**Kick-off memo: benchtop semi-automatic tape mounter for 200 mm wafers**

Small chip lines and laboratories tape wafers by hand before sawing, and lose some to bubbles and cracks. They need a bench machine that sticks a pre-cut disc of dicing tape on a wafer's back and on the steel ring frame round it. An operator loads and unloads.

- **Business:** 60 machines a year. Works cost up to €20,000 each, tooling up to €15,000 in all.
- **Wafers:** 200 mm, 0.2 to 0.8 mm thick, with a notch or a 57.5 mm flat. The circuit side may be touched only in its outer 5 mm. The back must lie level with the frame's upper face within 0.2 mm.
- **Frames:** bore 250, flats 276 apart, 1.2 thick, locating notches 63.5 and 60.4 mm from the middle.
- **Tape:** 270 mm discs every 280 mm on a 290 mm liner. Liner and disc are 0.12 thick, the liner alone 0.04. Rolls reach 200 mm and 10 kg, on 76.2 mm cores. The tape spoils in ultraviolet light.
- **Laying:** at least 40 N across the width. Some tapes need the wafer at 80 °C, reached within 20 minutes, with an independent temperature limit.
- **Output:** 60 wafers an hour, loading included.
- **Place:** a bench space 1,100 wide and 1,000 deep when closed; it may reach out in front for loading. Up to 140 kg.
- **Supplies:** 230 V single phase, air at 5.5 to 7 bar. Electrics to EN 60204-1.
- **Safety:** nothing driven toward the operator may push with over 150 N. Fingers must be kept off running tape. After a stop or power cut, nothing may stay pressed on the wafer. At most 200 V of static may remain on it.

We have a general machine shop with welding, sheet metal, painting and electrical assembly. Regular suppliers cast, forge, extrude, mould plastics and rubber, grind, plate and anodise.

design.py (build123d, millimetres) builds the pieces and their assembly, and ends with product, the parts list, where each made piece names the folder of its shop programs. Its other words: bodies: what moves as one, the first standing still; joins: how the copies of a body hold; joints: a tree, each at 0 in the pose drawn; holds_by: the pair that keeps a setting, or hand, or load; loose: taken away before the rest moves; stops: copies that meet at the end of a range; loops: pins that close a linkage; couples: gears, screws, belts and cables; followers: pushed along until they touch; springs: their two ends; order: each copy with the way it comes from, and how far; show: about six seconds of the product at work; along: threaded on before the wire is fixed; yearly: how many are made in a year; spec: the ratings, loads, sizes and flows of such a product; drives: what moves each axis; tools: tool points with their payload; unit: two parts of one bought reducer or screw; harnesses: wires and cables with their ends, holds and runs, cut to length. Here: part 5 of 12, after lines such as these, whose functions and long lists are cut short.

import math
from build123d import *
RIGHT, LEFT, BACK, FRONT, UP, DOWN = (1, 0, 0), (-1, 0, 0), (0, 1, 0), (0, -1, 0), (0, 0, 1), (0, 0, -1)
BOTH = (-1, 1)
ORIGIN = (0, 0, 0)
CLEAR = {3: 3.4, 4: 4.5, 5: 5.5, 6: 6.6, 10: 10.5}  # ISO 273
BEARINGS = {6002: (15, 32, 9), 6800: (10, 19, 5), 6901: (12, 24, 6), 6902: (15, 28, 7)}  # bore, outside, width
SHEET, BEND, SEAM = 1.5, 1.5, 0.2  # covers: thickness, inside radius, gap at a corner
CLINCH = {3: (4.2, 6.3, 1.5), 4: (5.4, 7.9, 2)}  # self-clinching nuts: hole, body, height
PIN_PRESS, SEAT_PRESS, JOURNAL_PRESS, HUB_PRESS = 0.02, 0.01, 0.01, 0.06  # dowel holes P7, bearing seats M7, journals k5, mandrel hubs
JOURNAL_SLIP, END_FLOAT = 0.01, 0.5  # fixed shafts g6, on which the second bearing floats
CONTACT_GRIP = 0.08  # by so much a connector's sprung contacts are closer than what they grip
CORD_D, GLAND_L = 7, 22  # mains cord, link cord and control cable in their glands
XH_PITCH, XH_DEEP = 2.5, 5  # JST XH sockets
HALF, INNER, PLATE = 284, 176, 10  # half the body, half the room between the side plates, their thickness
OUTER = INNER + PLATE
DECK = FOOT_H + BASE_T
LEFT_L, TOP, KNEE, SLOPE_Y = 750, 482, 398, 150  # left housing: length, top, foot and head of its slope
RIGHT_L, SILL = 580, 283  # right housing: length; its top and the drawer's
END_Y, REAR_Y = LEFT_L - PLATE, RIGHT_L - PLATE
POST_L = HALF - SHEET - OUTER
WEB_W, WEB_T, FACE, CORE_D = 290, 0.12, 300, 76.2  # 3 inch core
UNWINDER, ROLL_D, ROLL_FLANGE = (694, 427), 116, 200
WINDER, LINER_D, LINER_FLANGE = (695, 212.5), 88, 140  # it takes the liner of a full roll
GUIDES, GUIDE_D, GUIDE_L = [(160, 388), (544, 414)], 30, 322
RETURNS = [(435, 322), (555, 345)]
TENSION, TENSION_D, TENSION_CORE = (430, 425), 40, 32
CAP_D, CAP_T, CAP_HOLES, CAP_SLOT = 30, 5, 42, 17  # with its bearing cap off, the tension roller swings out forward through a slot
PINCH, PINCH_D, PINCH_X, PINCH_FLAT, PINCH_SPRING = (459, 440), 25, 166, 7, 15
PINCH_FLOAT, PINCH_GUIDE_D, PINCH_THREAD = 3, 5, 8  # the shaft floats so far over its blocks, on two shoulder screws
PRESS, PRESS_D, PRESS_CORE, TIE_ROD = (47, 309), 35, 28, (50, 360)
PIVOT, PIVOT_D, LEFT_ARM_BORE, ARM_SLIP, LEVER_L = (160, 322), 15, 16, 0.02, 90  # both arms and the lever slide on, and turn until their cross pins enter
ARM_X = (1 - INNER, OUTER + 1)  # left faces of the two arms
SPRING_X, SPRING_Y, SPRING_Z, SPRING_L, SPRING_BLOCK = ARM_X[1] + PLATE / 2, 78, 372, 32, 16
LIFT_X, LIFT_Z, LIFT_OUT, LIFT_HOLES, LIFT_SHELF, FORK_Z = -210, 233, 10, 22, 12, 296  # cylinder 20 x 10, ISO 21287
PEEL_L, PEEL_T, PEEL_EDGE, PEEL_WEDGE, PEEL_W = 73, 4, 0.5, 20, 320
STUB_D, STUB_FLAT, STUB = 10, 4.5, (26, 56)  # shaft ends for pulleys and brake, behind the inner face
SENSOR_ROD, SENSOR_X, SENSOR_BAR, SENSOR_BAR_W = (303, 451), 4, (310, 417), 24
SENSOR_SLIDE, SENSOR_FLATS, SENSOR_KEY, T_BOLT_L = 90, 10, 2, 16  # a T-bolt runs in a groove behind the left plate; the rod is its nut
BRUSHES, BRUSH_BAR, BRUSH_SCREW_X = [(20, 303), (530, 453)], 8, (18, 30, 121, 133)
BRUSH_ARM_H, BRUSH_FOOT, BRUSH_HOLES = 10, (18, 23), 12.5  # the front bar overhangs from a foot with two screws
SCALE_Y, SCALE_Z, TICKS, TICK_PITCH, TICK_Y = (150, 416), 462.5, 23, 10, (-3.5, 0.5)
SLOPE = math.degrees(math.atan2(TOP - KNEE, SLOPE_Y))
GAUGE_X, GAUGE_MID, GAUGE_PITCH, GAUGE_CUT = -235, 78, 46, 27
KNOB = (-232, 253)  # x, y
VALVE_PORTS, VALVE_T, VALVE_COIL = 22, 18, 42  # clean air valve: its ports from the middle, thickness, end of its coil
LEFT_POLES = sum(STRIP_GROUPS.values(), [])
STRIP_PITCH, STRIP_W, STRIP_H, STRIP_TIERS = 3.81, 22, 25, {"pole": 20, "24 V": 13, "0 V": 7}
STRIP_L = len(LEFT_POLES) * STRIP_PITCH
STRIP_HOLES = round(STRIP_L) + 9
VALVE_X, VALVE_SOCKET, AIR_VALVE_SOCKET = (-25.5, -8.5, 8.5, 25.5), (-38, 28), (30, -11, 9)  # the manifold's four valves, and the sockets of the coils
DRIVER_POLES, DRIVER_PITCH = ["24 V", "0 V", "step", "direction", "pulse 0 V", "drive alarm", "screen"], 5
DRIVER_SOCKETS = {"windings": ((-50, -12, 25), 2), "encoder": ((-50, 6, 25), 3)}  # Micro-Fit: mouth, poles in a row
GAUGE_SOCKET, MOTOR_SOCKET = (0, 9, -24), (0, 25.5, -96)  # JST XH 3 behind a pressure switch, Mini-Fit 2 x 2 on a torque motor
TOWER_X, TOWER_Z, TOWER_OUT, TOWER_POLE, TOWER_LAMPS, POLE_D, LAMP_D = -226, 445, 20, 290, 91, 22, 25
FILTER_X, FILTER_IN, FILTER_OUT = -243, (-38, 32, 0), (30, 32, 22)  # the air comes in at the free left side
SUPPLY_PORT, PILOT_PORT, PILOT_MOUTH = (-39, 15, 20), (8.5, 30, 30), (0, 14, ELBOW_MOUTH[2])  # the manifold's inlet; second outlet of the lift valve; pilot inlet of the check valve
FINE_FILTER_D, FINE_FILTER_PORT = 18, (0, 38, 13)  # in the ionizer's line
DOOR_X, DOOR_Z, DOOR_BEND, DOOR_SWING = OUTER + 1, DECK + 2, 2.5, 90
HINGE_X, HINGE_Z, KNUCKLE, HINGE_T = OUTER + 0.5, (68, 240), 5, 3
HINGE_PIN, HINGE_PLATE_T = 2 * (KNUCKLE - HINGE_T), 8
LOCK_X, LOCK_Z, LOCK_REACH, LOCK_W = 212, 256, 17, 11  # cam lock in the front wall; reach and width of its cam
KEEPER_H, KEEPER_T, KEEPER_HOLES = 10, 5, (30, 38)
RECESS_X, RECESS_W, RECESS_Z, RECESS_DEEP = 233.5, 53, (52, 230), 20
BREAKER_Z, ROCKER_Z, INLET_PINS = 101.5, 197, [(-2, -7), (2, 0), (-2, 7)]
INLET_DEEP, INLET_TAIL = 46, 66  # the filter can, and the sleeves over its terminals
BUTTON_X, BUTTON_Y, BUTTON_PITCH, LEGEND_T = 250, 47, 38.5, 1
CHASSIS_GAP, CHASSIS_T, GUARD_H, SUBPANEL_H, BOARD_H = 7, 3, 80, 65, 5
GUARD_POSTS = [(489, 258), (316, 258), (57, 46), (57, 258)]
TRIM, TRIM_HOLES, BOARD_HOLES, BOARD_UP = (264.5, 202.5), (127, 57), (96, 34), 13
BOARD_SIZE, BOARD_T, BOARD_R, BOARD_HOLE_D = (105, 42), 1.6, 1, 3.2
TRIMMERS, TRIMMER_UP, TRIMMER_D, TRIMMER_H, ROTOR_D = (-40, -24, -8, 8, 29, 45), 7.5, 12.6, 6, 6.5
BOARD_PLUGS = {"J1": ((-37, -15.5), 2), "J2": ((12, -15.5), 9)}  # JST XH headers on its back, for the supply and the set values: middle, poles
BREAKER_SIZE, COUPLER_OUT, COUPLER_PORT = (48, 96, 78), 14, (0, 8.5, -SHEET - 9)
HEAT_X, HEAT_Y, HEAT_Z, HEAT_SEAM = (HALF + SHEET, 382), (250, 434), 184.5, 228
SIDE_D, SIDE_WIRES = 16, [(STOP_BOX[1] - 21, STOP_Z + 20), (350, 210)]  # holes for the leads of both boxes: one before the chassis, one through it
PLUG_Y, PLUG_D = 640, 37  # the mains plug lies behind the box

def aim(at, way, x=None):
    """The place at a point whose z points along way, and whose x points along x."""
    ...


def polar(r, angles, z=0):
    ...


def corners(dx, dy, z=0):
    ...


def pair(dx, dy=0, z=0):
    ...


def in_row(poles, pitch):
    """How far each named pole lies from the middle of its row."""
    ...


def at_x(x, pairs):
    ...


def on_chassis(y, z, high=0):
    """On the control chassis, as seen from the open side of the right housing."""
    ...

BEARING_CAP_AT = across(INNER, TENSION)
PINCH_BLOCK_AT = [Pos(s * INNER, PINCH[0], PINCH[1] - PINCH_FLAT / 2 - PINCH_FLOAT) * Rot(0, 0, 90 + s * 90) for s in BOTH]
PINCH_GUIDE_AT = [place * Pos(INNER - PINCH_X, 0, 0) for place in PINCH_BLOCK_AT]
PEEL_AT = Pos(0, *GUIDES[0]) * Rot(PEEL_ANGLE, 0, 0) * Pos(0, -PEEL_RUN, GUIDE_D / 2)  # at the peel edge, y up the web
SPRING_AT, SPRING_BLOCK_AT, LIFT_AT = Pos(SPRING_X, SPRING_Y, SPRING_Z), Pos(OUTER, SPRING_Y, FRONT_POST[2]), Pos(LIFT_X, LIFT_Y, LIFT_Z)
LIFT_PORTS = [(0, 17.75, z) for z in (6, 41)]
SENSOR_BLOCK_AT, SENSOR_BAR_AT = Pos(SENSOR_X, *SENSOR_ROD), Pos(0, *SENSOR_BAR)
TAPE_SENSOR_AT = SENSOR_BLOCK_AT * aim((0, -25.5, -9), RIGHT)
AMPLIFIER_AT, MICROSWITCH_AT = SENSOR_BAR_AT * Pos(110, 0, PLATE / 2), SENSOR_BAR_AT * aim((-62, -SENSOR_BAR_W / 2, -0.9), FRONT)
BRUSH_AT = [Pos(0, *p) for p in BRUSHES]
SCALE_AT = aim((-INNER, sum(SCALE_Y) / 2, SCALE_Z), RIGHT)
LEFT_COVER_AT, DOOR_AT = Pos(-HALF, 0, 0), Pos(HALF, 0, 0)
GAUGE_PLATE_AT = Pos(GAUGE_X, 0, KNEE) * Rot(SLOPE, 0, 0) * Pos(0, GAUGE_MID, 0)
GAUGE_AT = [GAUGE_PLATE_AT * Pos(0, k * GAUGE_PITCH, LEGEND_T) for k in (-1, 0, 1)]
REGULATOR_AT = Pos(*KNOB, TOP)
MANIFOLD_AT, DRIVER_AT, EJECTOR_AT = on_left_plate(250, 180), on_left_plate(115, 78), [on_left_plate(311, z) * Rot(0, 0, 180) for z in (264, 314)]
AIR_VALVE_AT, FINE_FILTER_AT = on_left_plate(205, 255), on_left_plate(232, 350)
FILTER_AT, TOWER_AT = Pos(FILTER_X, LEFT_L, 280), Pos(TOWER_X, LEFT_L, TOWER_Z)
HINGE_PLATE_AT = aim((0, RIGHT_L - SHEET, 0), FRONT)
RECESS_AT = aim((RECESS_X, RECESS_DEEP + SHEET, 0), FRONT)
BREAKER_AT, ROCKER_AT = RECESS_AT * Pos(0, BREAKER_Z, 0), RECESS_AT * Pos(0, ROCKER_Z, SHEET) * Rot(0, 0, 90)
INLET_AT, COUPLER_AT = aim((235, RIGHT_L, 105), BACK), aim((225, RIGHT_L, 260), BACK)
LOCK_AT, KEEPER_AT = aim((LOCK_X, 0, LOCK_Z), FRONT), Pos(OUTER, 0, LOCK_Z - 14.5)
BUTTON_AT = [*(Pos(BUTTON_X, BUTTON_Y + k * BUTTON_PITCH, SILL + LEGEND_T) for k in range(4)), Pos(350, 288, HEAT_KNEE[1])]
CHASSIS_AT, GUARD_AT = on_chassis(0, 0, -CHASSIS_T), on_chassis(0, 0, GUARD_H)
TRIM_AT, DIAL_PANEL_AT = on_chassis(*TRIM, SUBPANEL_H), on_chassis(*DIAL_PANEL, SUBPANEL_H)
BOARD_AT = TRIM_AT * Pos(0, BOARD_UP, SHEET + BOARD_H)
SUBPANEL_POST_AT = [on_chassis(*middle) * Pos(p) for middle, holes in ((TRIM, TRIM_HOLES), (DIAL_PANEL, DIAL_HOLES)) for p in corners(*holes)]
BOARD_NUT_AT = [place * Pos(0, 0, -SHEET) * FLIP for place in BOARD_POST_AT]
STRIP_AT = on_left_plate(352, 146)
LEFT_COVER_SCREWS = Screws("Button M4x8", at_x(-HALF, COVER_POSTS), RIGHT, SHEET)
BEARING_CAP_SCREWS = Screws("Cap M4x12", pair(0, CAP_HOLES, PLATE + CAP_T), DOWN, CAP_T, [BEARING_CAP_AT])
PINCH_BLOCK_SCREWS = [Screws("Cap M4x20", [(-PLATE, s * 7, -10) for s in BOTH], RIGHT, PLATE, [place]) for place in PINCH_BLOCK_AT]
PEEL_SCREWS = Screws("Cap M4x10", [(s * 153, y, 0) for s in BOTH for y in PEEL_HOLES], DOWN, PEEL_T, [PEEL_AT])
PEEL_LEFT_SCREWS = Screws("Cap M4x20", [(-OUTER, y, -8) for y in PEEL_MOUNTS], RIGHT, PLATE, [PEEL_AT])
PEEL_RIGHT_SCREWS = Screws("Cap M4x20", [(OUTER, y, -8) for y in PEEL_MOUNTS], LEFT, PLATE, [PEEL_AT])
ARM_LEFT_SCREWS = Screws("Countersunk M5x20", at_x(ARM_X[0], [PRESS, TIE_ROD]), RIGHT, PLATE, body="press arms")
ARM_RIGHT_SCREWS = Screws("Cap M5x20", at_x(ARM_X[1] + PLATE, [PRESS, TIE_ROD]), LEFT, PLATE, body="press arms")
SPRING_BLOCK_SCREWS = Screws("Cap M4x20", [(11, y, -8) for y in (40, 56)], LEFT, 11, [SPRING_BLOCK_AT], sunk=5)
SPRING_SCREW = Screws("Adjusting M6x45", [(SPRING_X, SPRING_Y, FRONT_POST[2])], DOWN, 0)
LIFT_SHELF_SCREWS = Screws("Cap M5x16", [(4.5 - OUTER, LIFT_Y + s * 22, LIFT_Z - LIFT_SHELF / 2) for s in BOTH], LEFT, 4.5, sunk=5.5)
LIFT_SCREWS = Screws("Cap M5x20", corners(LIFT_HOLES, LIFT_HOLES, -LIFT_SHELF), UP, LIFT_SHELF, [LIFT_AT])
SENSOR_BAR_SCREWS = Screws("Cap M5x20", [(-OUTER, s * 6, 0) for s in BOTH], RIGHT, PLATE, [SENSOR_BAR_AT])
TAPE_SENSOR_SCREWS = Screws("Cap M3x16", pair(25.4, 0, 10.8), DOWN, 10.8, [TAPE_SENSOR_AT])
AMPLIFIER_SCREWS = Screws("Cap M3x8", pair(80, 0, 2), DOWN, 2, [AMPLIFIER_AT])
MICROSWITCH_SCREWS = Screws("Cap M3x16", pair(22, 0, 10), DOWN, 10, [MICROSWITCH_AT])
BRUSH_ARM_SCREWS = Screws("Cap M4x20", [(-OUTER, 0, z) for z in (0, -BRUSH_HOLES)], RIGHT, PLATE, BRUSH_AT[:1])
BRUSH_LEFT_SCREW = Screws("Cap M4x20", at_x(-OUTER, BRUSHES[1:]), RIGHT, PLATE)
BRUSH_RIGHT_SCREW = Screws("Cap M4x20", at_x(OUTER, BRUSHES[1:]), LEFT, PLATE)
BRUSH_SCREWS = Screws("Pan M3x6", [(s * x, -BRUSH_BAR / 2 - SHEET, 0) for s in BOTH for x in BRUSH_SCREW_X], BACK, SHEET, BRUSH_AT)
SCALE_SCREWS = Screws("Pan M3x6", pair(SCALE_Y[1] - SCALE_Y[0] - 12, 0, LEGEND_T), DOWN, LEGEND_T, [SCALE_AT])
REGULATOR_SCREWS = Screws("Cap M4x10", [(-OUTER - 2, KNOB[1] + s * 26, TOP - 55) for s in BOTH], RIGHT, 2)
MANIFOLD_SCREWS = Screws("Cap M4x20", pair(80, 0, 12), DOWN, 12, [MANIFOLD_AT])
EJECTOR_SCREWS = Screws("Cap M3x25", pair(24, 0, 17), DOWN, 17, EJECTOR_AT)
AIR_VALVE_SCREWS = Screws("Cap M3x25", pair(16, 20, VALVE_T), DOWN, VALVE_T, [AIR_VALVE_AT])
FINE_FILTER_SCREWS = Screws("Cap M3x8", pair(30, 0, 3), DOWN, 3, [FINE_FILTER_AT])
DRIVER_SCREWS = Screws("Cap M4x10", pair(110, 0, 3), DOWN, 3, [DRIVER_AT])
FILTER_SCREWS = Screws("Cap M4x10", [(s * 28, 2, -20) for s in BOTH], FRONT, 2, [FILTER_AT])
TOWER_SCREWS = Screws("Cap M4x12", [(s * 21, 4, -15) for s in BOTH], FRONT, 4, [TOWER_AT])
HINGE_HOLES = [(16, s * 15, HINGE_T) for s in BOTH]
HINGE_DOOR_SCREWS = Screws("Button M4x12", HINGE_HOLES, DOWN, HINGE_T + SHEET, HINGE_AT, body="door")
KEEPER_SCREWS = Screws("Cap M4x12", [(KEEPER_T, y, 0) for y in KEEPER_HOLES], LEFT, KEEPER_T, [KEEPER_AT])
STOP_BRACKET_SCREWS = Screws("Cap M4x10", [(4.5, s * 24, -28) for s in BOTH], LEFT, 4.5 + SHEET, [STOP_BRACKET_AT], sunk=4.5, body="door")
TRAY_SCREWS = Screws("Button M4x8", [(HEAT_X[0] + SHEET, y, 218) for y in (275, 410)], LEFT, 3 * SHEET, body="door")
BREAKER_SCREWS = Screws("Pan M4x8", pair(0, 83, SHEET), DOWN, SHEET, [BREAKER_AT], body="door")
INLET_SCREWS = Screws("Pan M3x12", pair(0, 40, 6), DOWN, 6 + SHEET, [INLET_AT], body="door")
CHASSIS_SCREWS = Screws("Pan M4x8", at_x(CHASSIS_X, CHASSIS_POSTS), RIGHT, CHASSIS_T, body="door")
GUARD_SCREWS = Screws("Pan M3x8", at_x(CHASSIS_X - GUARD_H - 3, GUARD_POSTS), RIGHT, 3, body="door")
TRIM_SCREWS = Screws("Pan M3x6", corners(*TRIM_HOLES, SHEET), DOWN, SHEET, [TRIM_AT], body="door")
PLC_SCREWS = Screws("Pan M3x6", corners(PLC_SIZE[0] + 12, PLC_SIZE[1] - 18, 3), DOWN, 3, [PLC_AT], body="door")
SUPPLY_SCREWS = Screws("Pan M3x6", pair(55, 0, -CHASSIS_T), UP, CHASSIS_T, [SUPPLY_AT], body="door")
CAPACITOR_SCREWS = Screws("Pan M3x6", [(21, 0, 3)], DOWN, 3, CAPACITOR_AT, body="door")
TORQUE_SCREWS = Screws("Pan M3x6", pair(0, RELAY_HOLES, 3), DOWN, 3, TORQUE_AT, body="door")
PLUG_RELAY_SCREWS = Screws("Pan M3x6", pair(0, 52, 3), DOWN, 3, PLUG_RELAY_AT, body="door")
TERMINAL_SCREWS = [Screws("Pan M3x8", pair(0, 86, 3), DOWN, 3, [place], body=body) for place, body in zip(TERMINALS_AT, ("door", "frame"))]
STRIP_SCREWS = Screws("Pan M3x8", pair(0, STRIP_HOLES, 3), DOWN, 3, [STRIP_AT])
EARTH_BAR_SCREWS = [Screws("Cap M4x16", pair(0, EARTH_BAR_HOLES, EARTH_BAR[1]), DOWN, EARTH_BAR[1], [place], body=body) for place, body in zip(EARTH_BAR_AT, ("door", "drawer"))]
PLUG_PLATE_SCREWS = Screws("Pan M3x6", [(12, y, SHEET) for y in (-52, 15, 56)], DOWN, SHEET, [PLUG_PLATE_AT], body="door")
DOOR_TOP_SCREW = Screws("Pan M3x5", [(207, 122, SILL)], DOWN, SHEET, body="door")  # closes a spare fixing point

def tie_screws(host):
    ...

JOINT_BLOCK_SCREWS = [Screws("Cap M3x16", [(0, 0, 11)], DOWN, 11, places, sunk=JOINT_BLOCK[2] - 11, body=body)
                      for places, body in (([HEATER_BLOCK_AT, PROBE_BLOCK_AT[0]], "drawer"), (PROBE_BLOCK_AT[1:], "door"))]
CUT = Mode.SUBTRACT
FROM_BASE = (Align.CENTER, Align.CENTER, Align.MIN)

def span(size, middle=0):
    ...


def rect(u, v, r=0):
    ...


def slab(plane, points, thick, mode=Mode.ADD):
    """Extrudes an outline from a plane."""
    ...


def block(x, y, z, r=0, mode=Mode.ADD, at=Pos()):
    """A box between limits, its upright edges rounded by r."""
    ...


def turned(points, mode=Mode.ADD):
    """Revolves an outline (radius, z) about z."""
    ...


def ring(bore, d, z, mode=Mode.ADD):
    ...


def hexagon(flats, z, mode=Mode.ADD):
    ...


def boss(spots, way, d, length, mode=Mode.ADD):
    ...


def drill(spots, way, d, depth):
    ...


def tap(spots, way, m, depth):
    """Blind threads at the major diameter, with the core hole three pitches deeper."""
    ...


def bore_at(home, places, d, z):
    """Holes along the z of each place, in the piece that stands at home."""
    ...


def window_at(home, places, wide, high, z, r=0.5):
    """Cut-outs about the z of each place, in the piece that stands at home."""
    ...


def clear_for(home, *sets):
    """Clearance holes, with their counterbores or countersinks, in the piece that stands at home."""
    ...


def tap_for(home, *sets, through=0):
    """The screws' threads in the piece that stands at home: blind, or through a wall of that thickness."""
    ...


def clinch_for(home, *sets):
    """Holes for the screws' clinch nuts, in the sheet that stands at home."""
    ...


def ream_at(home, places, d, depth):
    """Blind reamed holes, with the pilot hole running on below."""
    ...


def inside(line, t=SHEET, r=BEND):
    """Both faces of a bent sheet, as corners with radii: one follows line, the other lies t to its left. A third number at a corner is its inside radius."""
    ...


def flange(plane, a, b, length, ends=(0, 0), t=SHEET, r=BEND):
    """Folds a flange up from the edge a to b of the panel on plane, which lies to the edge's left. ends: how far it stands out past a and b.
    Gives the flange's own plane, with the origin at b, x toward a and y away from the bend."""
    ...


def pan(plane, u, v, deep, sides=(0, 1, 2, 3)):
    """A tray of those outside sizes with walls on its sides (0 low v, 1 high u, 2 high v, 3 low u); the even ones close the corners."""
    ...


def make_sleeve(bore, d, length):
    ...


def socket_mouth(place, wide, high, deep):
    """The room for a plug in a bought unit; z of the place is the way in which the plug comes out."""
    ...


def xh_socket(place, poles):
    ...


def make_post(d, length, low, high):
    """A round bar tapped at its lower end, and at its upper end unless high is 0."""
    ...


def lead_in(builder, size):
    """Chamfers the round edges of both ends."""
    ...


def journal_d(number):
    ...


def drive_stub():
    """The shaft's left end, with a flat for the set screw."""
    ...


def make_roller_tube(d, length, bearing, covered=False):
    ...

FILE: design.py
def make_pinch_roller():
    return make_roller_tube(PINCH_D, FACE, 6800)


def make_press_rubber():
    return make_sleeve(PRESS_CORE, PRESS_D, FACE)


def make_tension_rubber():
    return make_sleeve(TENSION_CORE, TENSION_D, FACE)


def make_axle(start, length):
    """The fixed shaft of a roller that begins at start. A spacer holds the left inner ring to its shoulder; the right one floats."""
    wide = BEARINGS[6901][2]
    with BuildPart() as axle:
        ring(0, BEARINGS[6901][0] - JOURNAL_SLIP, (0, 2 * INNER))
        lead_in(axle, 0.5)
        ring(0, 14, (start + wide, start + length - wide - END_FLOAT))
        tap([ORIGIN], UP, 5, 12)
        tap([(0, 0, 2 * INNER)], DOWN, 5, 12)
    return axle.part


def make_roller_shaft():
    return make_axle(INNER - GUIDE_L / 2, GUIDE_L)


def make_press_shaft():
    return make_axle(-FACE / 2 - ARM_X[0] - PLATE, FACE)


def make_tie_rod():
    return make_post(10, 2 * INNER, 5, 5)


def make_short_spacer():
    return make_sleeve(12.1, 15, INNER - GUIDE_L / 2)


def make_long_spacer():
    return make_sleeve(12.1, 15, ARM_X[1] - FACE / 2 - END_FLOAT)


def make_tension_core():
    bore, end = journal_d(6901), 2 * INNER + BEARINGS[6901][2] + 2
    with BuildPart() as core:
        turned([(0, -STUB[0]), (bore / 2 - 0.5, -STUB[0]), (bore / 2, 0.5 - STUB[0]), (bore / 2, end - 0.5), (bore / 2 - 0.5, end), (0, end)])
        ring(0, 15, (0, 2 * INNER))
        ring(0, TENSION_CORE, span(FACE, INNER))
        drive_stub()
    return core.part


def make_bearing_cap():
    _, seat, wide = BEARINGS[6901]
    with BuildPart() as cap:
        block(span(CAP_D + 4), span(CAP_HOLES + 12), (PLATE, PLATE + CAP_T), CAP_D / 2)
        ring(0, CAP_D - 0.04, (0, PLATE))
        drill([ORIGIN], UP, seat, wide + END_FLOAT / 2)  # H7
        drill([ORIGIN], UP, seat - 3, PLATE)
        clear_for(BEARING_CAP_AT, BEARING_CAP_SCREWS)
    return cap.part


def make_pinch_shaft():
    d, half = BEARINGS[6800][0] - JOURNAL_SLIP, PINCH_X + 6
    with BuildPart() as shaft:
        ring(0, d, span(2 * half))
        lead_in(shaft, 0.5)
        ring(0, 12, span(FACE - 2 * BEARINGS[6800][2] - END_FLOAT / 2, -END_FLOAT / 4))  # shoulders for the inner rings, with end play
        for y, z, _ in corners(PINCH_FLAT + d, 2 * half):  # flats for the blocks and springs
            block(span(d), span(d, y), span(30, z), mode=CUT)
        drill([(0, d, s * PINCH_X) for s in BOTH], FRONT, CLEAR[PINCH_GUIDE_D], 2 * d)
    return shaft.part


def make_pinch_block():
    with BuildPart() as seat:
        block((0, 18), span(24), (-18, 0))
        tap_for(PINCH_BLOCK_AT[0], PINCH_BLOCK_SCREWS[0])
        bore_at(PINCH_BLOCK_AT[0], PINCH_GUIDE_AT[:1], 4, (-18, 0))  # M4
    return seat.part


def make_pinch_guide():
    shoulder = PINCH_FLOAT + PINCH_FLAT + PINCH_SPRING
    with BuildPart() as screw:
        ring(0, 4, (-PINCH_THREAD, 0))
        ring(0, PINCH_GUIDE_D, (0, shoulder))
        ring(0, 9, (shoulder, shoulder + 4))
        lead_in(screw, 0.4)
        hexagon(2.5, (shoulder + 1.5, shoulder + 4), CUT)
    return screw.part

def make_web():
    """Liner and discs, from the roll round the peel edge to the winder. A wheel's radius is negative where the web passes it clockwise."""
    edge = (PEEL_AT * Pos(0, 0, -PEEL_EDGE)).position
    wheels = [(UNWINDER, -ROLL_D / 2), (GUIDES[1], GUIDE_D / 2), (PINCH, PINCH_D / 2), (TENSION, -TENSION_D / 2), (GUIDES[0], GUIDE_D / 2),
              ((edge.Y, edge.Z), PEEL_EDGE), (RETURNS[0], GUIDE_D / 2), (RETURNS[1], -GUIDE_D / 2), (WINDER, -LINER_D / 2)]
    wheels = [(Vector(*c), r + math.copysign(WEB_T / 2, r)) for c, r in wheels]
    ways = [math.atan2((b - a).Y, (b - a).X) - math.asin((rb - ra) / (b - a).length) for (a, ra), (b, rb) in zip(wheels, wheels[1:])]

    def touch(k, way, side):
        return wheels[k][0] + Vector(math.sin(way), -math.cos(way)) * (wheels[k][1] + side * WEB_T / 2)

    with BuildPart() as web:
        with BuildSketch(Plane.YZ):
            with BuildLine():
                for side in BOTH:
                    for k, way in enumerate(ways):
                        Line(touch(k, way, side), touch(k + 1, way, side))
                    for k, (come, go) in enumerate(zip(ways, ways[1:]), 1):
                        TangentArc(touch(k, come, side), touch(k, go, side), tangent=(math.cos(come), math.sin(come)))
                for k in (0, -1):
                    Line(touch(k, ways[k], -1), touch(k, ways[k], 1))
            make_face()
        extrude(amount=WEB_W / 2 - 0.5, both=True)
    return web.part


# ---- Peel plate and press arms
def make_peel_plate():
    wedge = math.radians(PEEL_WEDGE)
    nose = PEEL_EDGE / math.tan(wedge / 2)
    with BuildPart() as plate:
        slab(Plane.YZ.offset(-PEEL_W / 2), [(-nose, 0, PEEL_EDGE), (PEEL_T / math.tan(wedge) - nose, -PEEL_T), (PEEL_L, -PEEL_T), (PEEL_L, 0)], PEEL_W)
        clear_for(PEEL_AT, PEEL_SCREWS)
    return plate.part


def make_peel_support():
    start, end, under = PEEL_L - 30, PEEL_L + 29, -14
    with BuildPart() as support:
        slab(Plane.YZ.offset(-INNER), [(start, under), (end, under), (end, -1), (PEEL_L, -1), (PEEL_L, -PEEL_T), (start, -PEEL_T)], 2 * INNER)
        for s in BOTH:  # room for the arm
            block(span(2 * INNER - PEEL_W, s * INNER), (0, PEEL_L - 7), (under, 0), 5.5, CUT)
        tap_for(PEEL_AT, PEEL_SCREWS, through=PLATE)
        tap_for(PEEL_AT, PEEL_LEFT_SCREWS, PEEL_RIGHT_SCREWS)
    return support.part


def arm_plate(bore):
    (y, z), nose, hub = PIVOT, PRESS[0] - 12, 14
    slab(Plane.YZ, [(nose, PRESS[1] - 11, 10), (y - 30, z - hub), (y + hub, z - hub, 13), (y + hub, z + hub, 13), (100, z + hub, 8), (92, SPRING_Z, 3), (nose, SPRING_Z, 10)], PLATE)
    drill([(0, y, z)], RIGHT, bore, PLATE)
    drill([(PLATE / 2, y, z - hub)], UP, 4, 2 * hub)  # cross pin


def make_press_arm():
    with BuildPart() as arm:
        arm_plate(LEFT_ARM_BORE)
        clear_for(Pos(ARM_X[0], 0, 0), ARM_LEFT_SCREWS)
    return arm.part


def make_right_press_arm():
    """The roller is laid on the table before its screw is tightened: the play in the hole sets it parallel."""
    with BuildPart() as arm:
        arm_plate(PIVOT_D)
        ream_at(Pos(), [aim((PLATE / 2, SPRING_Y, SPRING_Z), DOWN)], 6 - PIN_PRESS, 8)  # pin in the spring's foot
        clear_for(Pos(ARM_X[1], 0, 0), ARM_RIGHT_SCREWS)
    return arm.part


PIVOT_PINS, PIVOT_RING = (ARM_X[0] + PLATE / 2, ARM_X[1] + PLATE / 2, LIFT_X), OUTER - BEARINGS[6902][2]


def make_pivot_shaft():
    left, right, journal, seat = LIFT_X - PLATE / 2 - 2, ARM_X[1] + PLATE + 2, journal_d(6902) / 2, (PIVOT_D - ARM_SLIP) / 2
    wide = (LEFT_ARM_BORE - ARM_SLIP) / 2  # the left arm passes over the journal to its seat
    with BuildPart() as shaft:
        turned([(0, left), (seat, left), (seat, -OUTER - 1), (journal, -OUTER), (journal, ARM_X[0]), (wide, ARM_X[0] + 1), (wide, PIVOT_RING), (journal, PIVOT_RING),
                (journal, OUTER), (seat, OUTER + 1), (seat, right), (0, right)])
        lead_in(shaft, 0.8)
        ring(0, 18, (ARM_X[0] + PLATE, PIVOT_RING))  # shoulders for the left arm and the right bearing
        drill([(0, PIVOT_D, z) for z in PIVOT_PINS], FRONT, 4 - PIN_PRESS, 2 * PIVOT_D)
    return shaft.part


def make_pivot_spacer():
    return make_sleeve(PIVOT_D + 0.1, 18, PIVOT_RING + ARM_X[0])


def make_lift_lever():
    hub, tip = 14, 8
    with BuildPart() as lever:
        slab(Plane.XY.offset(-PLATE / 2), [(hub, -hub, 13), (hub, hub, 13), (-hub, hub), (-LEVER_L - 10, tip, 6), (-LEVER_L - 10, -tip, 6), (-hub, -hub)], PLATE)
        ring(0, PIVOT_D, span(PLATE), CUT)
        drill([(0, hub, 0)], FRONT, 4, 2 * hub)
        with BuildSketch():
            with Locations((-LEVER_L, 0)):
                SlotCenterToCenter(3, 6.1)
        extrude(amount=PLATE, both=True, mode=CUT)
    return lever.part


def make_lift_fork():
    pin = PIVOT[1] - FORK_Z
    with BuildPart() as fork:
        block(span(20), span(14), (0, pin + 8))
        block(span(PLATE + 0.6), span(14), (6, pin + 8), mode=CUT)
        drill([(-10, 0, pin)], RIGHT, 6 - PIN_PRESS, 20)
        drill([ORIGIN], UP, CLEAR[6], 6)
    return fork.part


def make_lift_cylinder():
    side, long = span(35.5), 47
    with BuildPart() as body:
        block(side, side, (0, long), 3.5)
        drill(corners(LIFT_HOLES, LIFT_HOLES), UP, 4.2, long)
        drill(corners(LIFT_HOLES, LIFT_HOLES), UP, 5, 10)
        drill(LIFT_PORTS, FRONT, 5, 4.5)
        ring(0, 10.2, (12, long), CUT)
    return body.part


def make_lift_rod():
    with BuildPart() as rod:
        ring(0, 10, (12.5, 53))
        drill([(0, 0, 53)], DOWN, 6, 12)
    return rod.part


def make_lift_shelf():
    with BuildPart() as shelf:
        block((-20, -OUTER - LIFT_X), span(60), (-LIFT_SHELF, 0))
        clear_for(LIFT_AT, LIFT_SCREWS)
        tap_for(LIFT_AT, LIFT_SHELF_SCREWS)
    return shelf.part


def make_spring_block():
    with BuildPart() as seat:
        block((0, SPRING_BLOCK), (-10, 64), (-SPRING_BLOCK, 0), 2)
        clear_for(SPRING_BLOCK_AT, SPRING_BLOCK_SCREWS)
        tap_for(SPRING_BLOCK_AT, SPRING_SCREW, through=SPRING_BLOCK)
    return seat.part


def knurl(d, z, ribs):
    """Adds a ribbed grip."""
    ring(0, d, z)
    drill(polar(d / 2 + 0.2, [k * 360 / ribs for k in range(ribs)], z[0]), UP, 1.4, z[1] - z[0])


def make_spring_nut():
    with BuildPart() as nut:
        ring(0, 20, (0, 6))  # its rim is knurled
        lead_in(nut, 0.5)
        drill([ORIGIN], UP, 6, 6)
    return nut.part


# ---- Tape sensors and static brushes
def make_sensor_rod():
    d = 12
    with BuildPart() as rod:
        ring(0, d, (0, INNER + SENSOR_X))
        lead_in(rod, 0.5)
        for s in BOTH:  # spanner flats
            block(span(d), span(d, s * (SENSOR_FLATS + d) / 2), (44, 56), mode=CUT)
        tap([ORIGIN], UP, 5, 12)
    return rod.part


def make_t_bolt():
    with BuildPart() as bolt:
        block(span(16), span(SENSOR_FLATS), (0, 4), 2)
        turned([(0, -T_BOLT_L), (2, -T_BOLT_L), (2.5, 0.5 - T_BOLT_L), (2.5, 0), (0, 0)])
    return bolt.part


def make_sensor_block():
    with BuildPart() as holder:
        block((-36, 0), (-43, 15), (-15, 13), 2)
        drill([ORIGIN], LEFT, 12.1, 36)
        drill([(-18, 0, 0)], UP, 4, 13)  # thumb screw
        tap_for(SENSOR_BLOCK_AT, TAPE_SENSOR_SCREWS)
    return holder.part


def make_thumb_screw():
    with BuildPart() as screw:
        knurl(16, (12, 16), 16)
        turned([(0, 0), (1.5, 0), (2, 0.5), (2, 10), (4, 10), (4, 12), (0, 12)])
    return screw.part


def make_tape_sensor():
    with BuildPart() as sensor:
        block(span(31), (-14, 6), (0, 10.8), 1.5)
        clear_for(TAPE_SENSOR_AT, TAPE_SENSOR_SCREWS)
    return sensor.part


def make_sensor_bar():
    with BuildPart() as bar:
        block((-INNER, 156), span(SENSOR_BAR_W), span(PLATE))
        tap_for(SENSOR_BAR_AT, SENSOR_BAR_SCREWS, MICROSWITCH_SCREWS, *tie_screws("Sensor bar"))
        tap_for(SENSOR_BAR_AT, AMPLIFIER_SCREWS, through=PLATE)
    return bar.part


def make_amplifier():
    with BuildPart() as amplifier:
        block(span(88), span(10), (0, 2), 2)
        slab(Plane.XZ.offset(-5), [(-35, 0), (35, 0), (35, 32, 5), (-35, 32, 5)], 10)
        block(span(44), span(7), (31.5, 32), mode=CUT)
        clear_for(AMPLIFIER_AT, AMPLIFIER_SCREWS)
    return amplifier.part


def make_microswitch():
    with BuildPart() as switch:
        block(span(28), (-7, 9), (0, 10), 2)
        block((-1, 11.5), (-7, -5), (2.9, 7.1), mode=CUT)  # the lever's root
        clear_for(MICROSWITCH_AT, MICROSWITCH_SCREWS)
    return switch.part


FEELER_ROOT, FEELER_L, FEELER_SHOE = (10, -6.8, 5), 24, 3
FEELER_SLANT, FEELER_FALL = 5.4, 7  # degrees under level on the taut web, and how much further it falls without one: 3 at the shoe, switching half way


def make_tape_feeler():
    """The microswitch's lever, whose round shoe rides on the web and holds the switch pressed."""
    root = Pos(FEELER_ROOT) * Rot(0, 0, FEELER_SLANT)
    with BuildPart() as lever:
        with Locations(root * aim((-FEELER_L, 0, 0), FRONT)):
            Sphere(FEELER_SHOE, arc_size1=0, align=FROM_BASE)
        block((-FEELER_L, 0), span(0.5), span(4), at=root)
        with Locations(root):
            Cylinder(1.3, 4)
    return lever.part


def make_scale():
    long = SCALE_Y[1] - SCALE_Y[0]
    with BuildPart() as scale_strip:
        block(span(long), span(9), (0, LEGEND_T), 1)
        with Locations((0, sum(TICK_Y) / 2, LEGEND_T)), GridLocations(TICK_PITCH, 0, TICKS, 1):  # ticks for the sensor's place
            Box(0.3, TICK_Y[1] - TICK_Y[0], 0.6, mode=CUT)
        clear_for(SCALE_AT, SCALE_SCREWS)
    return scale_strip.part


def make_brush_bar():
    with BuildPart() as bar:
        block(span(2 * INNER), span(BRUSH_BAR), span(BRUSH_BAR))
        tap_for(BRUSH_AT[1], BRUSH_LEFT_SCREW, BRUSH_RIGHT_SCREW)
        tap_for(BRUSH_AT[1], BRUSH_SCREWS, through=BRUSH_BAR)
    return bar.part


def make_brush_arm():
    low, tip, heel = -BRUSH_BAR / 2, FACE / 2 + 3, BRUSH_FOOT[0] - INNER
    top = low + BRUSH_ARM_H
    with BuildPart() as arm:
        slab(Plane.XZ.offset(low), [(-INNER, top), (-INNER, top - BRUSH_FOOT[1]), (heel, top - BRUSH_FOOT[1], 3), (heel, low, 6), (tip, low, 3), (tip, top, 3)], BRUSH_BAR)
        tap_for(BRUSH_AT[0], BRUSH_ARM_SCREWS)
        tap_for(BRUSH_AT[0], BRUSH_SCREWS, through=BRUSH_BAR)
    return arm.part


def make_brush():
    back = -BRUSH_BAR / 2
    with BuildPart() as brush:
        block(span(FACE), (back - SHEET, back), span(BRUSH_BAR))
        with Locations((0, back - SHEET / 2, -10)), GridLocations(6, 0, 49, 1):  # tufts
            Box(0.8, 0.6, 13)
        clear_for(BRUSH_AT[1], BRUSH_SCREWS)
    return brush.part


# ---- Left housing and the air circuit
def make_left_cover():
    r, deep = DOOR_BEND + SHEET, HALF - OUTER - 0.5
    line = [(END_Y - 0.5, TOP), (SLOPE_Y, TOP), (0, KNEE), (0, DECK + 1)]
    edge = [p[:2] for p in inside(line, r)[1]]
    brow, knee = [DOOR_BEND * math.tan(math.radians(turn / 2)) - SEAM / 2 for turn in (SLOPE, 90 - SLOPE)]
    with BuildPart() as cover:
        slab(Plane.YZ, [*edge, (END_Y - 0.5, DECK + 1)], SHEET)
        for a, b, ends in zip(edge, edge[1:], ((0, brow), (brow, knee), (knee, 0))):
            way, relief = (Vector(b) - Vector(a)).normalized(), [SEAM * bool(end) for end in ends]  # the bends end short of each corner
            flange(Plane.YZ, Vector(a) + way * relief[0], Vector(b) - way * relief[1], deep - r, [sum(v) for v in zip(ends, relief)], r=DOOR_BEND)
        block((-12, deep), span(24), span(2 * SHEET), 11, CUT, LEFT_COVER_AT.inverse() * REGULATOR_AT)  # slides on past the regulator's neck
        window_at(LEFT_COVER_AT, GAUGE_AT, GAUGE_CUT, GAUGE_CUT, (-4, 0))
        clear_for(LEFT_COVER_AT, LEFT_COVER_SCREWS)
    return cover.part


def make_cover_post():
    return make_post(12, POST_L, 4, 4)


def make_gauge_plate():
    with BuildPart() as plate:
        block(span(60), (-70, 78), (0, LEGEND_T), 3)
        window_at(GAUGE_PLATE_AT, GAUGE_AT, GAUGE_CUT, GAUGE_CUT, (-4, 0))
    return plate.part


def make_pressure_switch():
    with BuildPart() as gauge:
        block(span(31), span(31), (0, 4), 2)
        block(span(25), (-5, 12), (3.5, 4), 1, CUT)
        for x in (-9, 0, 9):
            block(span(7, x), (-12, -8), (4, 4.8), 1.5)
        block(span(GAUGE_CUT - 0.4), span(GAUGE_CUT - 0.4), (-24, 0), 1)
        ring(4.2, 9, (-34, -24))
        xh_socket(aim(GAUGE_SOCKET, DOWN), 3)
    return gauge.part


def make_panel_clamp(cut):
    """The frame that is pushed over an instrument from behind its panel."""
    with BuildPart() as clamp:
        block(span(cut + 4), span(cut + 4), (-10, 0), 2)
        block(span(cut - 0.4), span(cut - 0.4), (-10, 0), 1, CUT)
    return clamp.part


def make_regulator():
    wall = -OUTER - KNOB[0]
    with BuildPart() as regulator:
        block(span(35), span(35), (-70, -10), 4)
        block((-17.5, wall), span(35), (-4, -2))  # its bracket, which closes the slot in the cover
        block((wall - 2, wall), span(35), (-62, -2))
        block((wall - 2, wall), span(62), (-62, -48))
        ring(8.1, 20, (-10, 10))
        boss([(0, -25, -50)], BACK, 10, 50)
        clear_for(REGULATOR_AT, REGULATOR_SCREWS)
    return regulator.part


def make_regulator_knob():
    with BuildPart() as knob:
        knurl(32, (14, 27), 24)
        turned([(0, -9.8), (4, -9.8), (4, 14), (15, 14), (15, 30, 2.5), (0, 30)])
    return knob.part


def make_valve_manifold():
    with BuildPart() as manifold:
        block(span(90), span(50), (0, 12), 2)
        for x in VALVE_X:
            block(span(15, x), (-38, 22), (12, 40), 1.5)
            boss([(x, 25, 6)], BACK, 9, 8)
            xh_socket(aim((x, *VALVE_SOCKET), FRONT), 2)
        boss([SUPPLY_PORT], DOWN, 11, 8)
        boss([PILOT_PORT], FRONT, 9, 8)
        clear_for(MANIFOLD_AT, MANIFOLD_SCREWS)
    return manifold.part


def make_air_valve():
    with BuildPart() as valve:
        block(span(24), span(30), (0, VALVE_T), 2)
        block((12, VALVE_COIL), span(22), (1, VALVE_T - 1), 2)  # coil
        boss([(0, -VALVE_PORTS, VALVE_T / 2)], BACK, 9, 2 * VALVE_PORTS)
        xh_socket(aim(AIR_VALVE_SOCKET, FRONT), 2)
        clear_for(AIR_VALVE_AT, AIR_VALVE_SCREWS)
    return valve.part


def make_ejector():
    with BuildPart() as ejector:
        block(span(45), span(20), (0, 17), 2)
        boss([(-32, 0, 8.5)], RIGHT, 10, 80)  # supply port and silencer
        boss([(0, 0, 8.5)], FRONT, 9, 17)  # vacuum port
        boss([(0, 0, 17)], UP, 9, 7)  # port for the pressure switch
        clear_for(EJECTOR_AT[0], EJECTOR_SCREWS)
    return ejector.part


def make_fine_filter():
    _, half, high = FINE_FILTER_PORT
    with BuildPart() as case:
        block(span(38), span(14), (0, 3), 2)
        block(span(12), span(14), (3, high))
        boss([(0, -half, high)], BACK, 9, 2 * half)
        boss([(0, 10 - half, high)], BACK, FINE_FILTER_D, 2 * half - 20)
        clear_for(FINE_FILTER_AT, FINE_FILTER_SCREWS)
    return case.part


def make_stepper_driver():
    with BuildPart() as driver:
        block(span(118), span(75), (0, 3), 2)
        block(span(100), span(75), (3, 34))
        block(span(DRIVER_PITCH * (len(DRIVER_POLES) + 1)), (37, 43), (16, 28))
        drill([(x, 40, 28) for x in in_row(DRIVER_POLES, DRIVER_PITCH).values()], DOWN, 3, 3)  # terminal screws
        for mouth, poles in DRIVER_SOCKETS.values():
            socket_mouth(aim(mouth, LEFT), 3 * poles + 0.9, 6.9, 6)  # Micro-Fit
        with Locations((0, -18, 34)), GridLocations(8, 1, 11, 1):  # cooling ribs
            Box(4, 39, 16, mode=CUT)
        clear_for(DRIVER_AT, DRIVER_SCREWS)
    return driver.part


def make_terminal_strip():
    with BuildPart() as terminals:
        block(span(STRIP_W), span(STRIP_HOLES + 8), (0, 3), 2)
        block(span(STRIP_W), span(STRIP_L + 1), (3, STRIP_H))
        with Locations((-STRIP_W / 2, 0, STRIP_TIERS["pole"]), *[(STRIP_W / 2, 0, z) for z in STRIP_TIERS.values()]), GridLocations(1, STRIP_PITCH, 1, len(LEFT_POLES)):  # wire entries
            Box(4, 2.6, 3.4, mode=CUT)
        clear_for(STRIP_AT, STRIP_SCREWS)
    return terminals.part


def make_filter_regulator():
    side, out, up = FILTER_OUT
    with BuildPart() as unit:
        block(span(68), (0, 2), (-30, -10))
        block(span(40), (0, out + 20), (-18, 20), 1)
        boss([(0, out, 20)], UP, 28, 48)  # knob
        boss([(0, out, -18)], DOWN, 36, 70)  # bowl
        boss([(0, out, -88)], DOWN, 10, 14)  # drain
        boss([FILTER_IN], RIGHT, 14, side + 7 - FILTER_IN[0])
        boss([(side, out, 0)], UP, 12, up)
        drill([FILTER_IN], RIGHT, 8.1, 18)  # push-in inlet for 8 mm tube
        drill([FILTER_OUT], DOWN, 6.1, 16)  # push-in elbow for 6 mm tube
        boss([(0, out, 0)], BACK, 14, 34)
        boss([(0, out + 34, 0)], BACK, 42, 24)  # gauge
        clear_for(FILTER_AT, FILTER_SCREWS)
    return unit.part


def make_tower_pole():
    with BuildPart() as pole:
        block(span(52), (0, 4), (-35, 5))
        block(span(30), (0, TOWER_OUT + 15), (-30, 0), 2)
        boss([(0, TOWER_OUT, 0)], UP, POLE_D, TOWER_POLE)
        clear_for(TOWER_AT, TOWER_SCREWS)
    return pole.part


def make_tower_lamps():
    with BuildPart() as lamps:
        turned([(0, 0), (POLE_D / 2, 0), (LAMP_D / 2, 4), (LAMP_D / 2, TOWER_LAMPS, 2), (0, TOWER_LAMPS)])
        for k in range(4):  # three lenses between foot and cap
            ring(LAMP_D - 2, LAMP_D + 2, span(2, 9 + 24 * k), CUT)
    return lamps.part

# ---- Right housing
def make_right_housing():
    r, deep, lap = DOOR_BEND + SHEET, HALF - DOOR_X, 9
    side = Plane(origin=ORIGIN, x_dir=FRONT, z_dir=LEFT)
    rear_low, front_low, front_high, rear_high = [p[:2] for p in rect((r - RIGHT_L, -r), (DOOR_Z + r, SILL - r))]
    long, wide, short = RIGHT_L - 2 * r, deep - 2 * r, DOOR_BEND - SEAM
    with BuildPart() as housing:
        slab(side, [rear_low, front_low, front_high, rear_high], SHEET)
        flange(side, rear_low, front_low, 18, (short, short), r=DOOR_BEND)
        flange(side, front_low, front_high, deep - r, (r, -lap - SEAM), r=DOOR_BEND)
        flange(side, rear_high, rear_low, deep - r, (short, r), r=DOOR_BEND)
        top = flange(side, front_high, rear_high, wide, (0, r), r=DOOR_BEND)
        flange(top, (long, wide), (0, wide), 11, r=DOOR_BEND)  # the lip that the catch holds
        flange(top, (long, SEAM), (long, wide), lap, (0, r), r=DOOR_BEND)  # rounds the front edge and leaves a seam
        window_at(DOOR_AT, [RECESS_AT * Pos(0, sum(RECESS_Z) / 2, RECESS_DEEP)], RECESS_W, RECESS_Z[1] - RECESS_Z[0], (0, SHEET))
        window_at(DOOR_AT, [INLET_AT], 23, 30, (-SHEET, 0), 2)
        bore_at(DOOR_AT, [COUPLER_AT], 12.2, (-SHEET, 0))
        bore_at(DOOR_AT, BUTTON_AT[:4], 16.2, (-4, 0))
        bore_at(DOOR_AT, [LOCK_AT], 16.2, (-SHEET, 0))
        drill(at_x(0, SIDE_WIRES), LEFT, SIDE_D, SHEET)
        clear_for(DOOR_AT, HINGE_DOOR_SCREWS)
        clinch_for(DOOR_AT, STOP_BRACKET_SCREWS, TRAY_SCREWS, INLET_SCREWS, DOOR_TOP_SCREW)
    return housing.part


def make_hinge_plate():
    """Lines the housing's rear wall, and carries the hinges' forces to its top, side and bottom."""
    with BuildPart() as plate:
        block((DOOR_X + 5, HALF - SHEET - DOOR_BEND), (DOOR_Z + 2, SILL - 2), (0, HINGE_PLATE_T), 3)
        window_at(HINGE_PLATE_AT, [INLET_AT], 26, 52, (-20, 0), 3)
        window_at(HINGE_PLATE_AT, [COUPLER_AT * Pos(0, 9, 0)], 24, 42, (-20, 0), 6)
        tap_for(HINGE_PLATE_AT, HINGE_DOOR_SCREWS, *tie_screws("Hinge plate"), through=HINGE_PLATE_T)
    return plate.part


def make_recess_box():
    with BuildPart() as recess:
        pan(Plane.XY, span(RECESS_W + 2 * SHEET), (RECESS_Z[0] - SHEET, RECESS_Z[1] + SHEET), RECESS_DEEP)
        window_at(RECESS_AT, [BREAKER_AT * Pos(0, 8, 0)], 34.4, 34.4, (0, SHEET))
        window_at(RECESS_AT, [ROCKER_AT], 19.2, 13, (-SHEET, 0), 0)
        clear_for(RECESS_AT, BREAKER_SCREWS)
    return recess.part


def make_breaker():
    wide, high, deep = BREAKER_SIZE
    with BuildPart() as breaker:
        block(span(wide), span(high), (-deep, 0), 2)
        drill(corners(wide / 2, high - 14, -deep), UP, 5, 6)  # a driver reaches the shrouded terminals, a finger does not
        block(span(34), span(34, 8), (0, 3), 1)
        boss([(0, 8, 3)], UP, 26, 2)
        drill([(0, 8, 3)], UP, 21, 2)
        block(span(9), span(6, 11), (3, 11), 1)  # its toggle
        drill(pair(0, 83), DOWN, 4, 8)
    return breaker.part


def snap_barbs(long, wide, panel=SHEET):
    """Catches on both ends of a switch's body, behind the panel."""
    for s in BOTH:
        slab(Plane.XZ.offset(-wide / 2), [(s * (long / 2 - 1), -panel), (s * (long / 2 + 0.6), -panel), (s * (long / 2 - 1), -panel - 8)], wide)


def make_rocker():
    with BuildPart() as rocker:
        block(span(21), span(15), (0, 2), 1)
        slab(Plane.XZ.offset(-5), [(-8.3, 2), (8.3, 2), (8.3, 5.1), (0, 3.1), (-8.3, 3.1)], 10)
        block(span(19), span(12.7), (-11, 0))
        block(span(17), span(12), (-17.1, -11), 2)  # boot over the terminals
        snap_barbs(19, 5)
    return rocker.part


def make_button_plate():
    with BuildPart() as plate:
        block(span(38), (30, HEAT_Y[0] - 0.5), (0, LEGEND_T), 2)
        bore_at(Pos(BUTTON_X, 0, SILL), BUTTON_AT[:4], 16.2, (-LEGEND_T, 0))
    return plate.part


def make_button():
    with BuildPart() as button:
        block(span(21), span(21), (0, 2.5), 1)
        ring(0, 16, (-20, 0))
    return button.part


def make_button_cap():
    with BuildPart() as cap:
        block(span(17), span(17), (2.5, 6), 1.5)
        chamfer(cap.edges().group_by(Axis.Z)[-1], 0.6)
    return cap.part


def make_door_lock():
    with BuildPart() as lock:
        turned([(5.1, -14), (8, -14), (8, 0), (10, 0), (10, 2), (5.1, 2)])
    return lock.part


def make_lock_cam():
    """The lock's barrel and cam, drawn open: a quarter turn brings the cam down behind the keeper's lip."""
    with BuildPart() as cam:
        ring(0, 10, (-16, 1.8))
        block((-LOCK_REACH, 6), span(LOCK_W), (-17, -14.5), 2)
        block(span(1), span(6), (0, 1.8), mode=CUT)  # keyhole
    return cam.part


def make_lock_keeper():
    lip, t = LOCK_X + LOCK_W / 2 + 1 - OUTER, KEEPER_T
    with BuildPart() as keeper:
        slab(Plane.XY.offset(-KEEPER_H / 2), [(0, 20), (lip, 20, 2), (lip, 10), (lip + 4, 10), (lip + 4, 24), (t, 24, 2), (t, 44), (0, 44)], KEEPER_H)
        clear_for(KEEPER_AT, KEEPER_SCREWS)
    return keeper.part


def make_hinge_leaf(side):
    """The fixed leaf (-1) has the outer knuckles and the pin, the door's leaf (1) the middle knuckle."""
    with BuildPart() as leaf:
        block(sorted((side * (KNUCKLE + 0.3), side * 25)), span(50), (0, HINGE_T))
        for y0, y1 in [(-25, -12), (12, 25)] if side < 0 else [span(23.9)]:
            block(sorted((0, side * (KNUCKLE + 2))), (y0, y1), (0, HINGE_T))
            boss([(0, y0, KNUCKLE)], BACK, 2 * KNUCKLE - 0.1, y1 - y0)
        boss([(0, -25, KNUCKLE)], BACK, HINGE_PIN + 0.06 * (side > 0), 50, Mode.ADD if side < 0 else CUT)
        drill([(side * x, y, z) for x, y, z in HINGE_HOLES], DOWN, CLEAR[4], HINGE_T)
    return leaf.part


def make_mains_inlet():
    with BuildPart() as inlet:
        block(span(25), span(49), (0, 3), 5)
        block(span(22.6), span(29.6), (-INLET_DEEP, 0), 2.5)
        boss([(x, y, -INLET_TAIL) for x, y in INLET_PINS], UP, 5.5, INLET_TAIL - INLET_DEEP)
        block(span(16), span(24), (-14, 3), 2, CUT)  # IEC 60320 C14
        for x, y in INLET_PINS:
            block(span(4, x), span(2, y), (-14, -1))
        clear_for(INLET_AT, INLET_SCREWS)
    return inlet.part


def make_cord_connector():
    with BuildPart() as connector:
        block(span(15.6), span(23.6), (-14, 3), 2)  # IEC 60320 C13
        block(span(20), span(30), (3, 33), 4)
        block(span(12), span(49), (3, 6), 5)  # the inlet's screws hold these ears, so that no 230 V cord is plugged in instead
        clear_for(INLET_AT, INLET_SCREWS)
        turned([(0, 33), (7, 33), (5, 53), (0, 53)])
        for x, y in INLET_PINS:
            block(span(4 - CONTACT_GRIP, x), span(2 - CONTACT_GRIP, y), (-14, 0), mode=CUT)
    return connector.part


def make_mains_plug():
    with BuildPart() as plug:
        turned([(0, 0), (6, 0), (8, 18), (PLUG_D / 2, 28, 4), (PLUG_D / 2, 55, 1), (0, 55)])
        boss(pair(19, 0, 55), UP, 4.8, 19)  # CEE 7/7
    return plug.part


def make_gland():
    with BuildPart() as gland:
        hexagon(20, (0, 4))
        turned([(0, -8), (8, -8), (8, 8), (9.5, 8), (9.5, GLAND_L, 4), (0, GLAND_L)])
        hexagon(20, (8, 15))  # cap nut
        ring(0, 9, (-8, 8), CUT)
        ring(0, CORD_D, (8, GLAND_L), CUT)  # its seal, drawn tight
    return gland.part


def make_air_coupler():
    """Passes through the wall from inside. The air leaves by the side port; the end port is plugged."""
    with BuildPart() as coupler:
        hexagon(17, (-SHEET - 17, -SHEET))
        turned([(0, -SHEET - 27), (8, -SHEET - 27, 1), (8, -SHEET), (6, -SHEET), (6, COUPLER_OUT), (0, COUPLER_OUT)])
        hexagon(5, (-SHEET - 27, -SHEET - 24), CUT)
        ring(0, 6.1, (COUPLER_PORT[2] - 4, COUPLER_OUT), CUT)
        drill([COUPLER_PORT], FRONT, 5, COUPLER_PORT[1])
    return coupler.part


# ---- Controls in the right housing. Plates are drawn as seen from its open side: x toward the front, y up.
def make_chassis():
    posts = [*(on_chassis(*p) for p in GUARD_POSTS), *SUBPANEL_POST_AT]
    with BuildPart() as chassis:
        block((-497, -45), (41, 263), (0, CHASSIS_T), 3)
        bore_at(CHASSIS_AT, posts, 3, (-CHASSIS_T, 0))
        bore_at(CHASSIS_AT, [on_chassis(*SIDE_WIRES[1])], SIDE_D, (-CHASSIS_T, 0))
        clear_for(CHASSIS_AT, CHASSIS_SCREWS, SUPPLY_SCREWS)
        tap_for(CHASSIS_AT, PLC_SCREWS, CAPACITOR_SCREWS, PLUG_RELAY_SCREWS, TERMINAL_SCREWS[0], PLUG_PLATE_SCREWS, EARTH_BAR_SCREWS[0], JOINT_BLOCK_SCREWS[1],
                TORQUE_SCREWS, *tie_screws("Chassis"), through=CHASSIS_T)
    return chassis.part


def make_guard():
    with BuildPart() as guard:
        slab(Plane.XY, [(-432, 38, 4), (-46, 38, 4), (-46, 267, 4), (-499, 267, 4), (-499, 79, 4), (-432, 79, 4)], 3)
        window_at(GUARD_AT, [BOARD_AT * Pos(0, 10, 0)], 108, 22, (0, 20), 3)
        window_at(GUARD_AT, [DIAL_PANEL_AT], 84, 52, (0, 20), 3)
        clear_for(GUARD_AT, GUARD_SCREWS)
    return guard.part


def make_trimmer_plate():
    with BuildPart() as plate:
        block(span(139), span(69), (0, SHEET), 2)
        bore_at(TRIM_AT, BOARD_NUT_AT, CLINCH[3][0], (-SHEET, 0))
        for middle, poles in BOARD_PLUGS.values():  # the board's plugs pass behind it
            window_at(TRIM_AT, [BOARD_AT * Pos(*middle, -BOARD_H)], XH_PITCH * poles + 6, 11, (-SHEET, 0), 2)
        clear_for(TRIM_AT, TRIM_SCREWS)
    return plate.part


def make_trimmer_board():
    with BuildPart() as board:
        block(span(BOARD_SIZE[0]), span(BOARD_SIZE[1]), (0, BOARD_T), BOARD_R)
        drill(corners(*BOARD_HOLES), UP, BOARD_HOLE_D, BOARD_T)
    return board.part


def make_trimmer():
    with BuildPart() as can:
        turned([(0, 0), (TRIMMER_D / 2, 0), (TRIMMER_D / 2, TRIMMER_H, 0.6), (ROTOR_D / 2, TRIMMER_H), (ROTOR_D / 2, TRIMMER_H - 2), (0, TRIMMER_H - 2)])
    return can.part


def make_trimmer_rotor():
    with BuildPart() as rotor:
        ring(0, ROTOR_D, (-2, 1))
        block(span(ROTOR_D), span(0.8), (0, 1), mode=CUT)
    return rotor.part
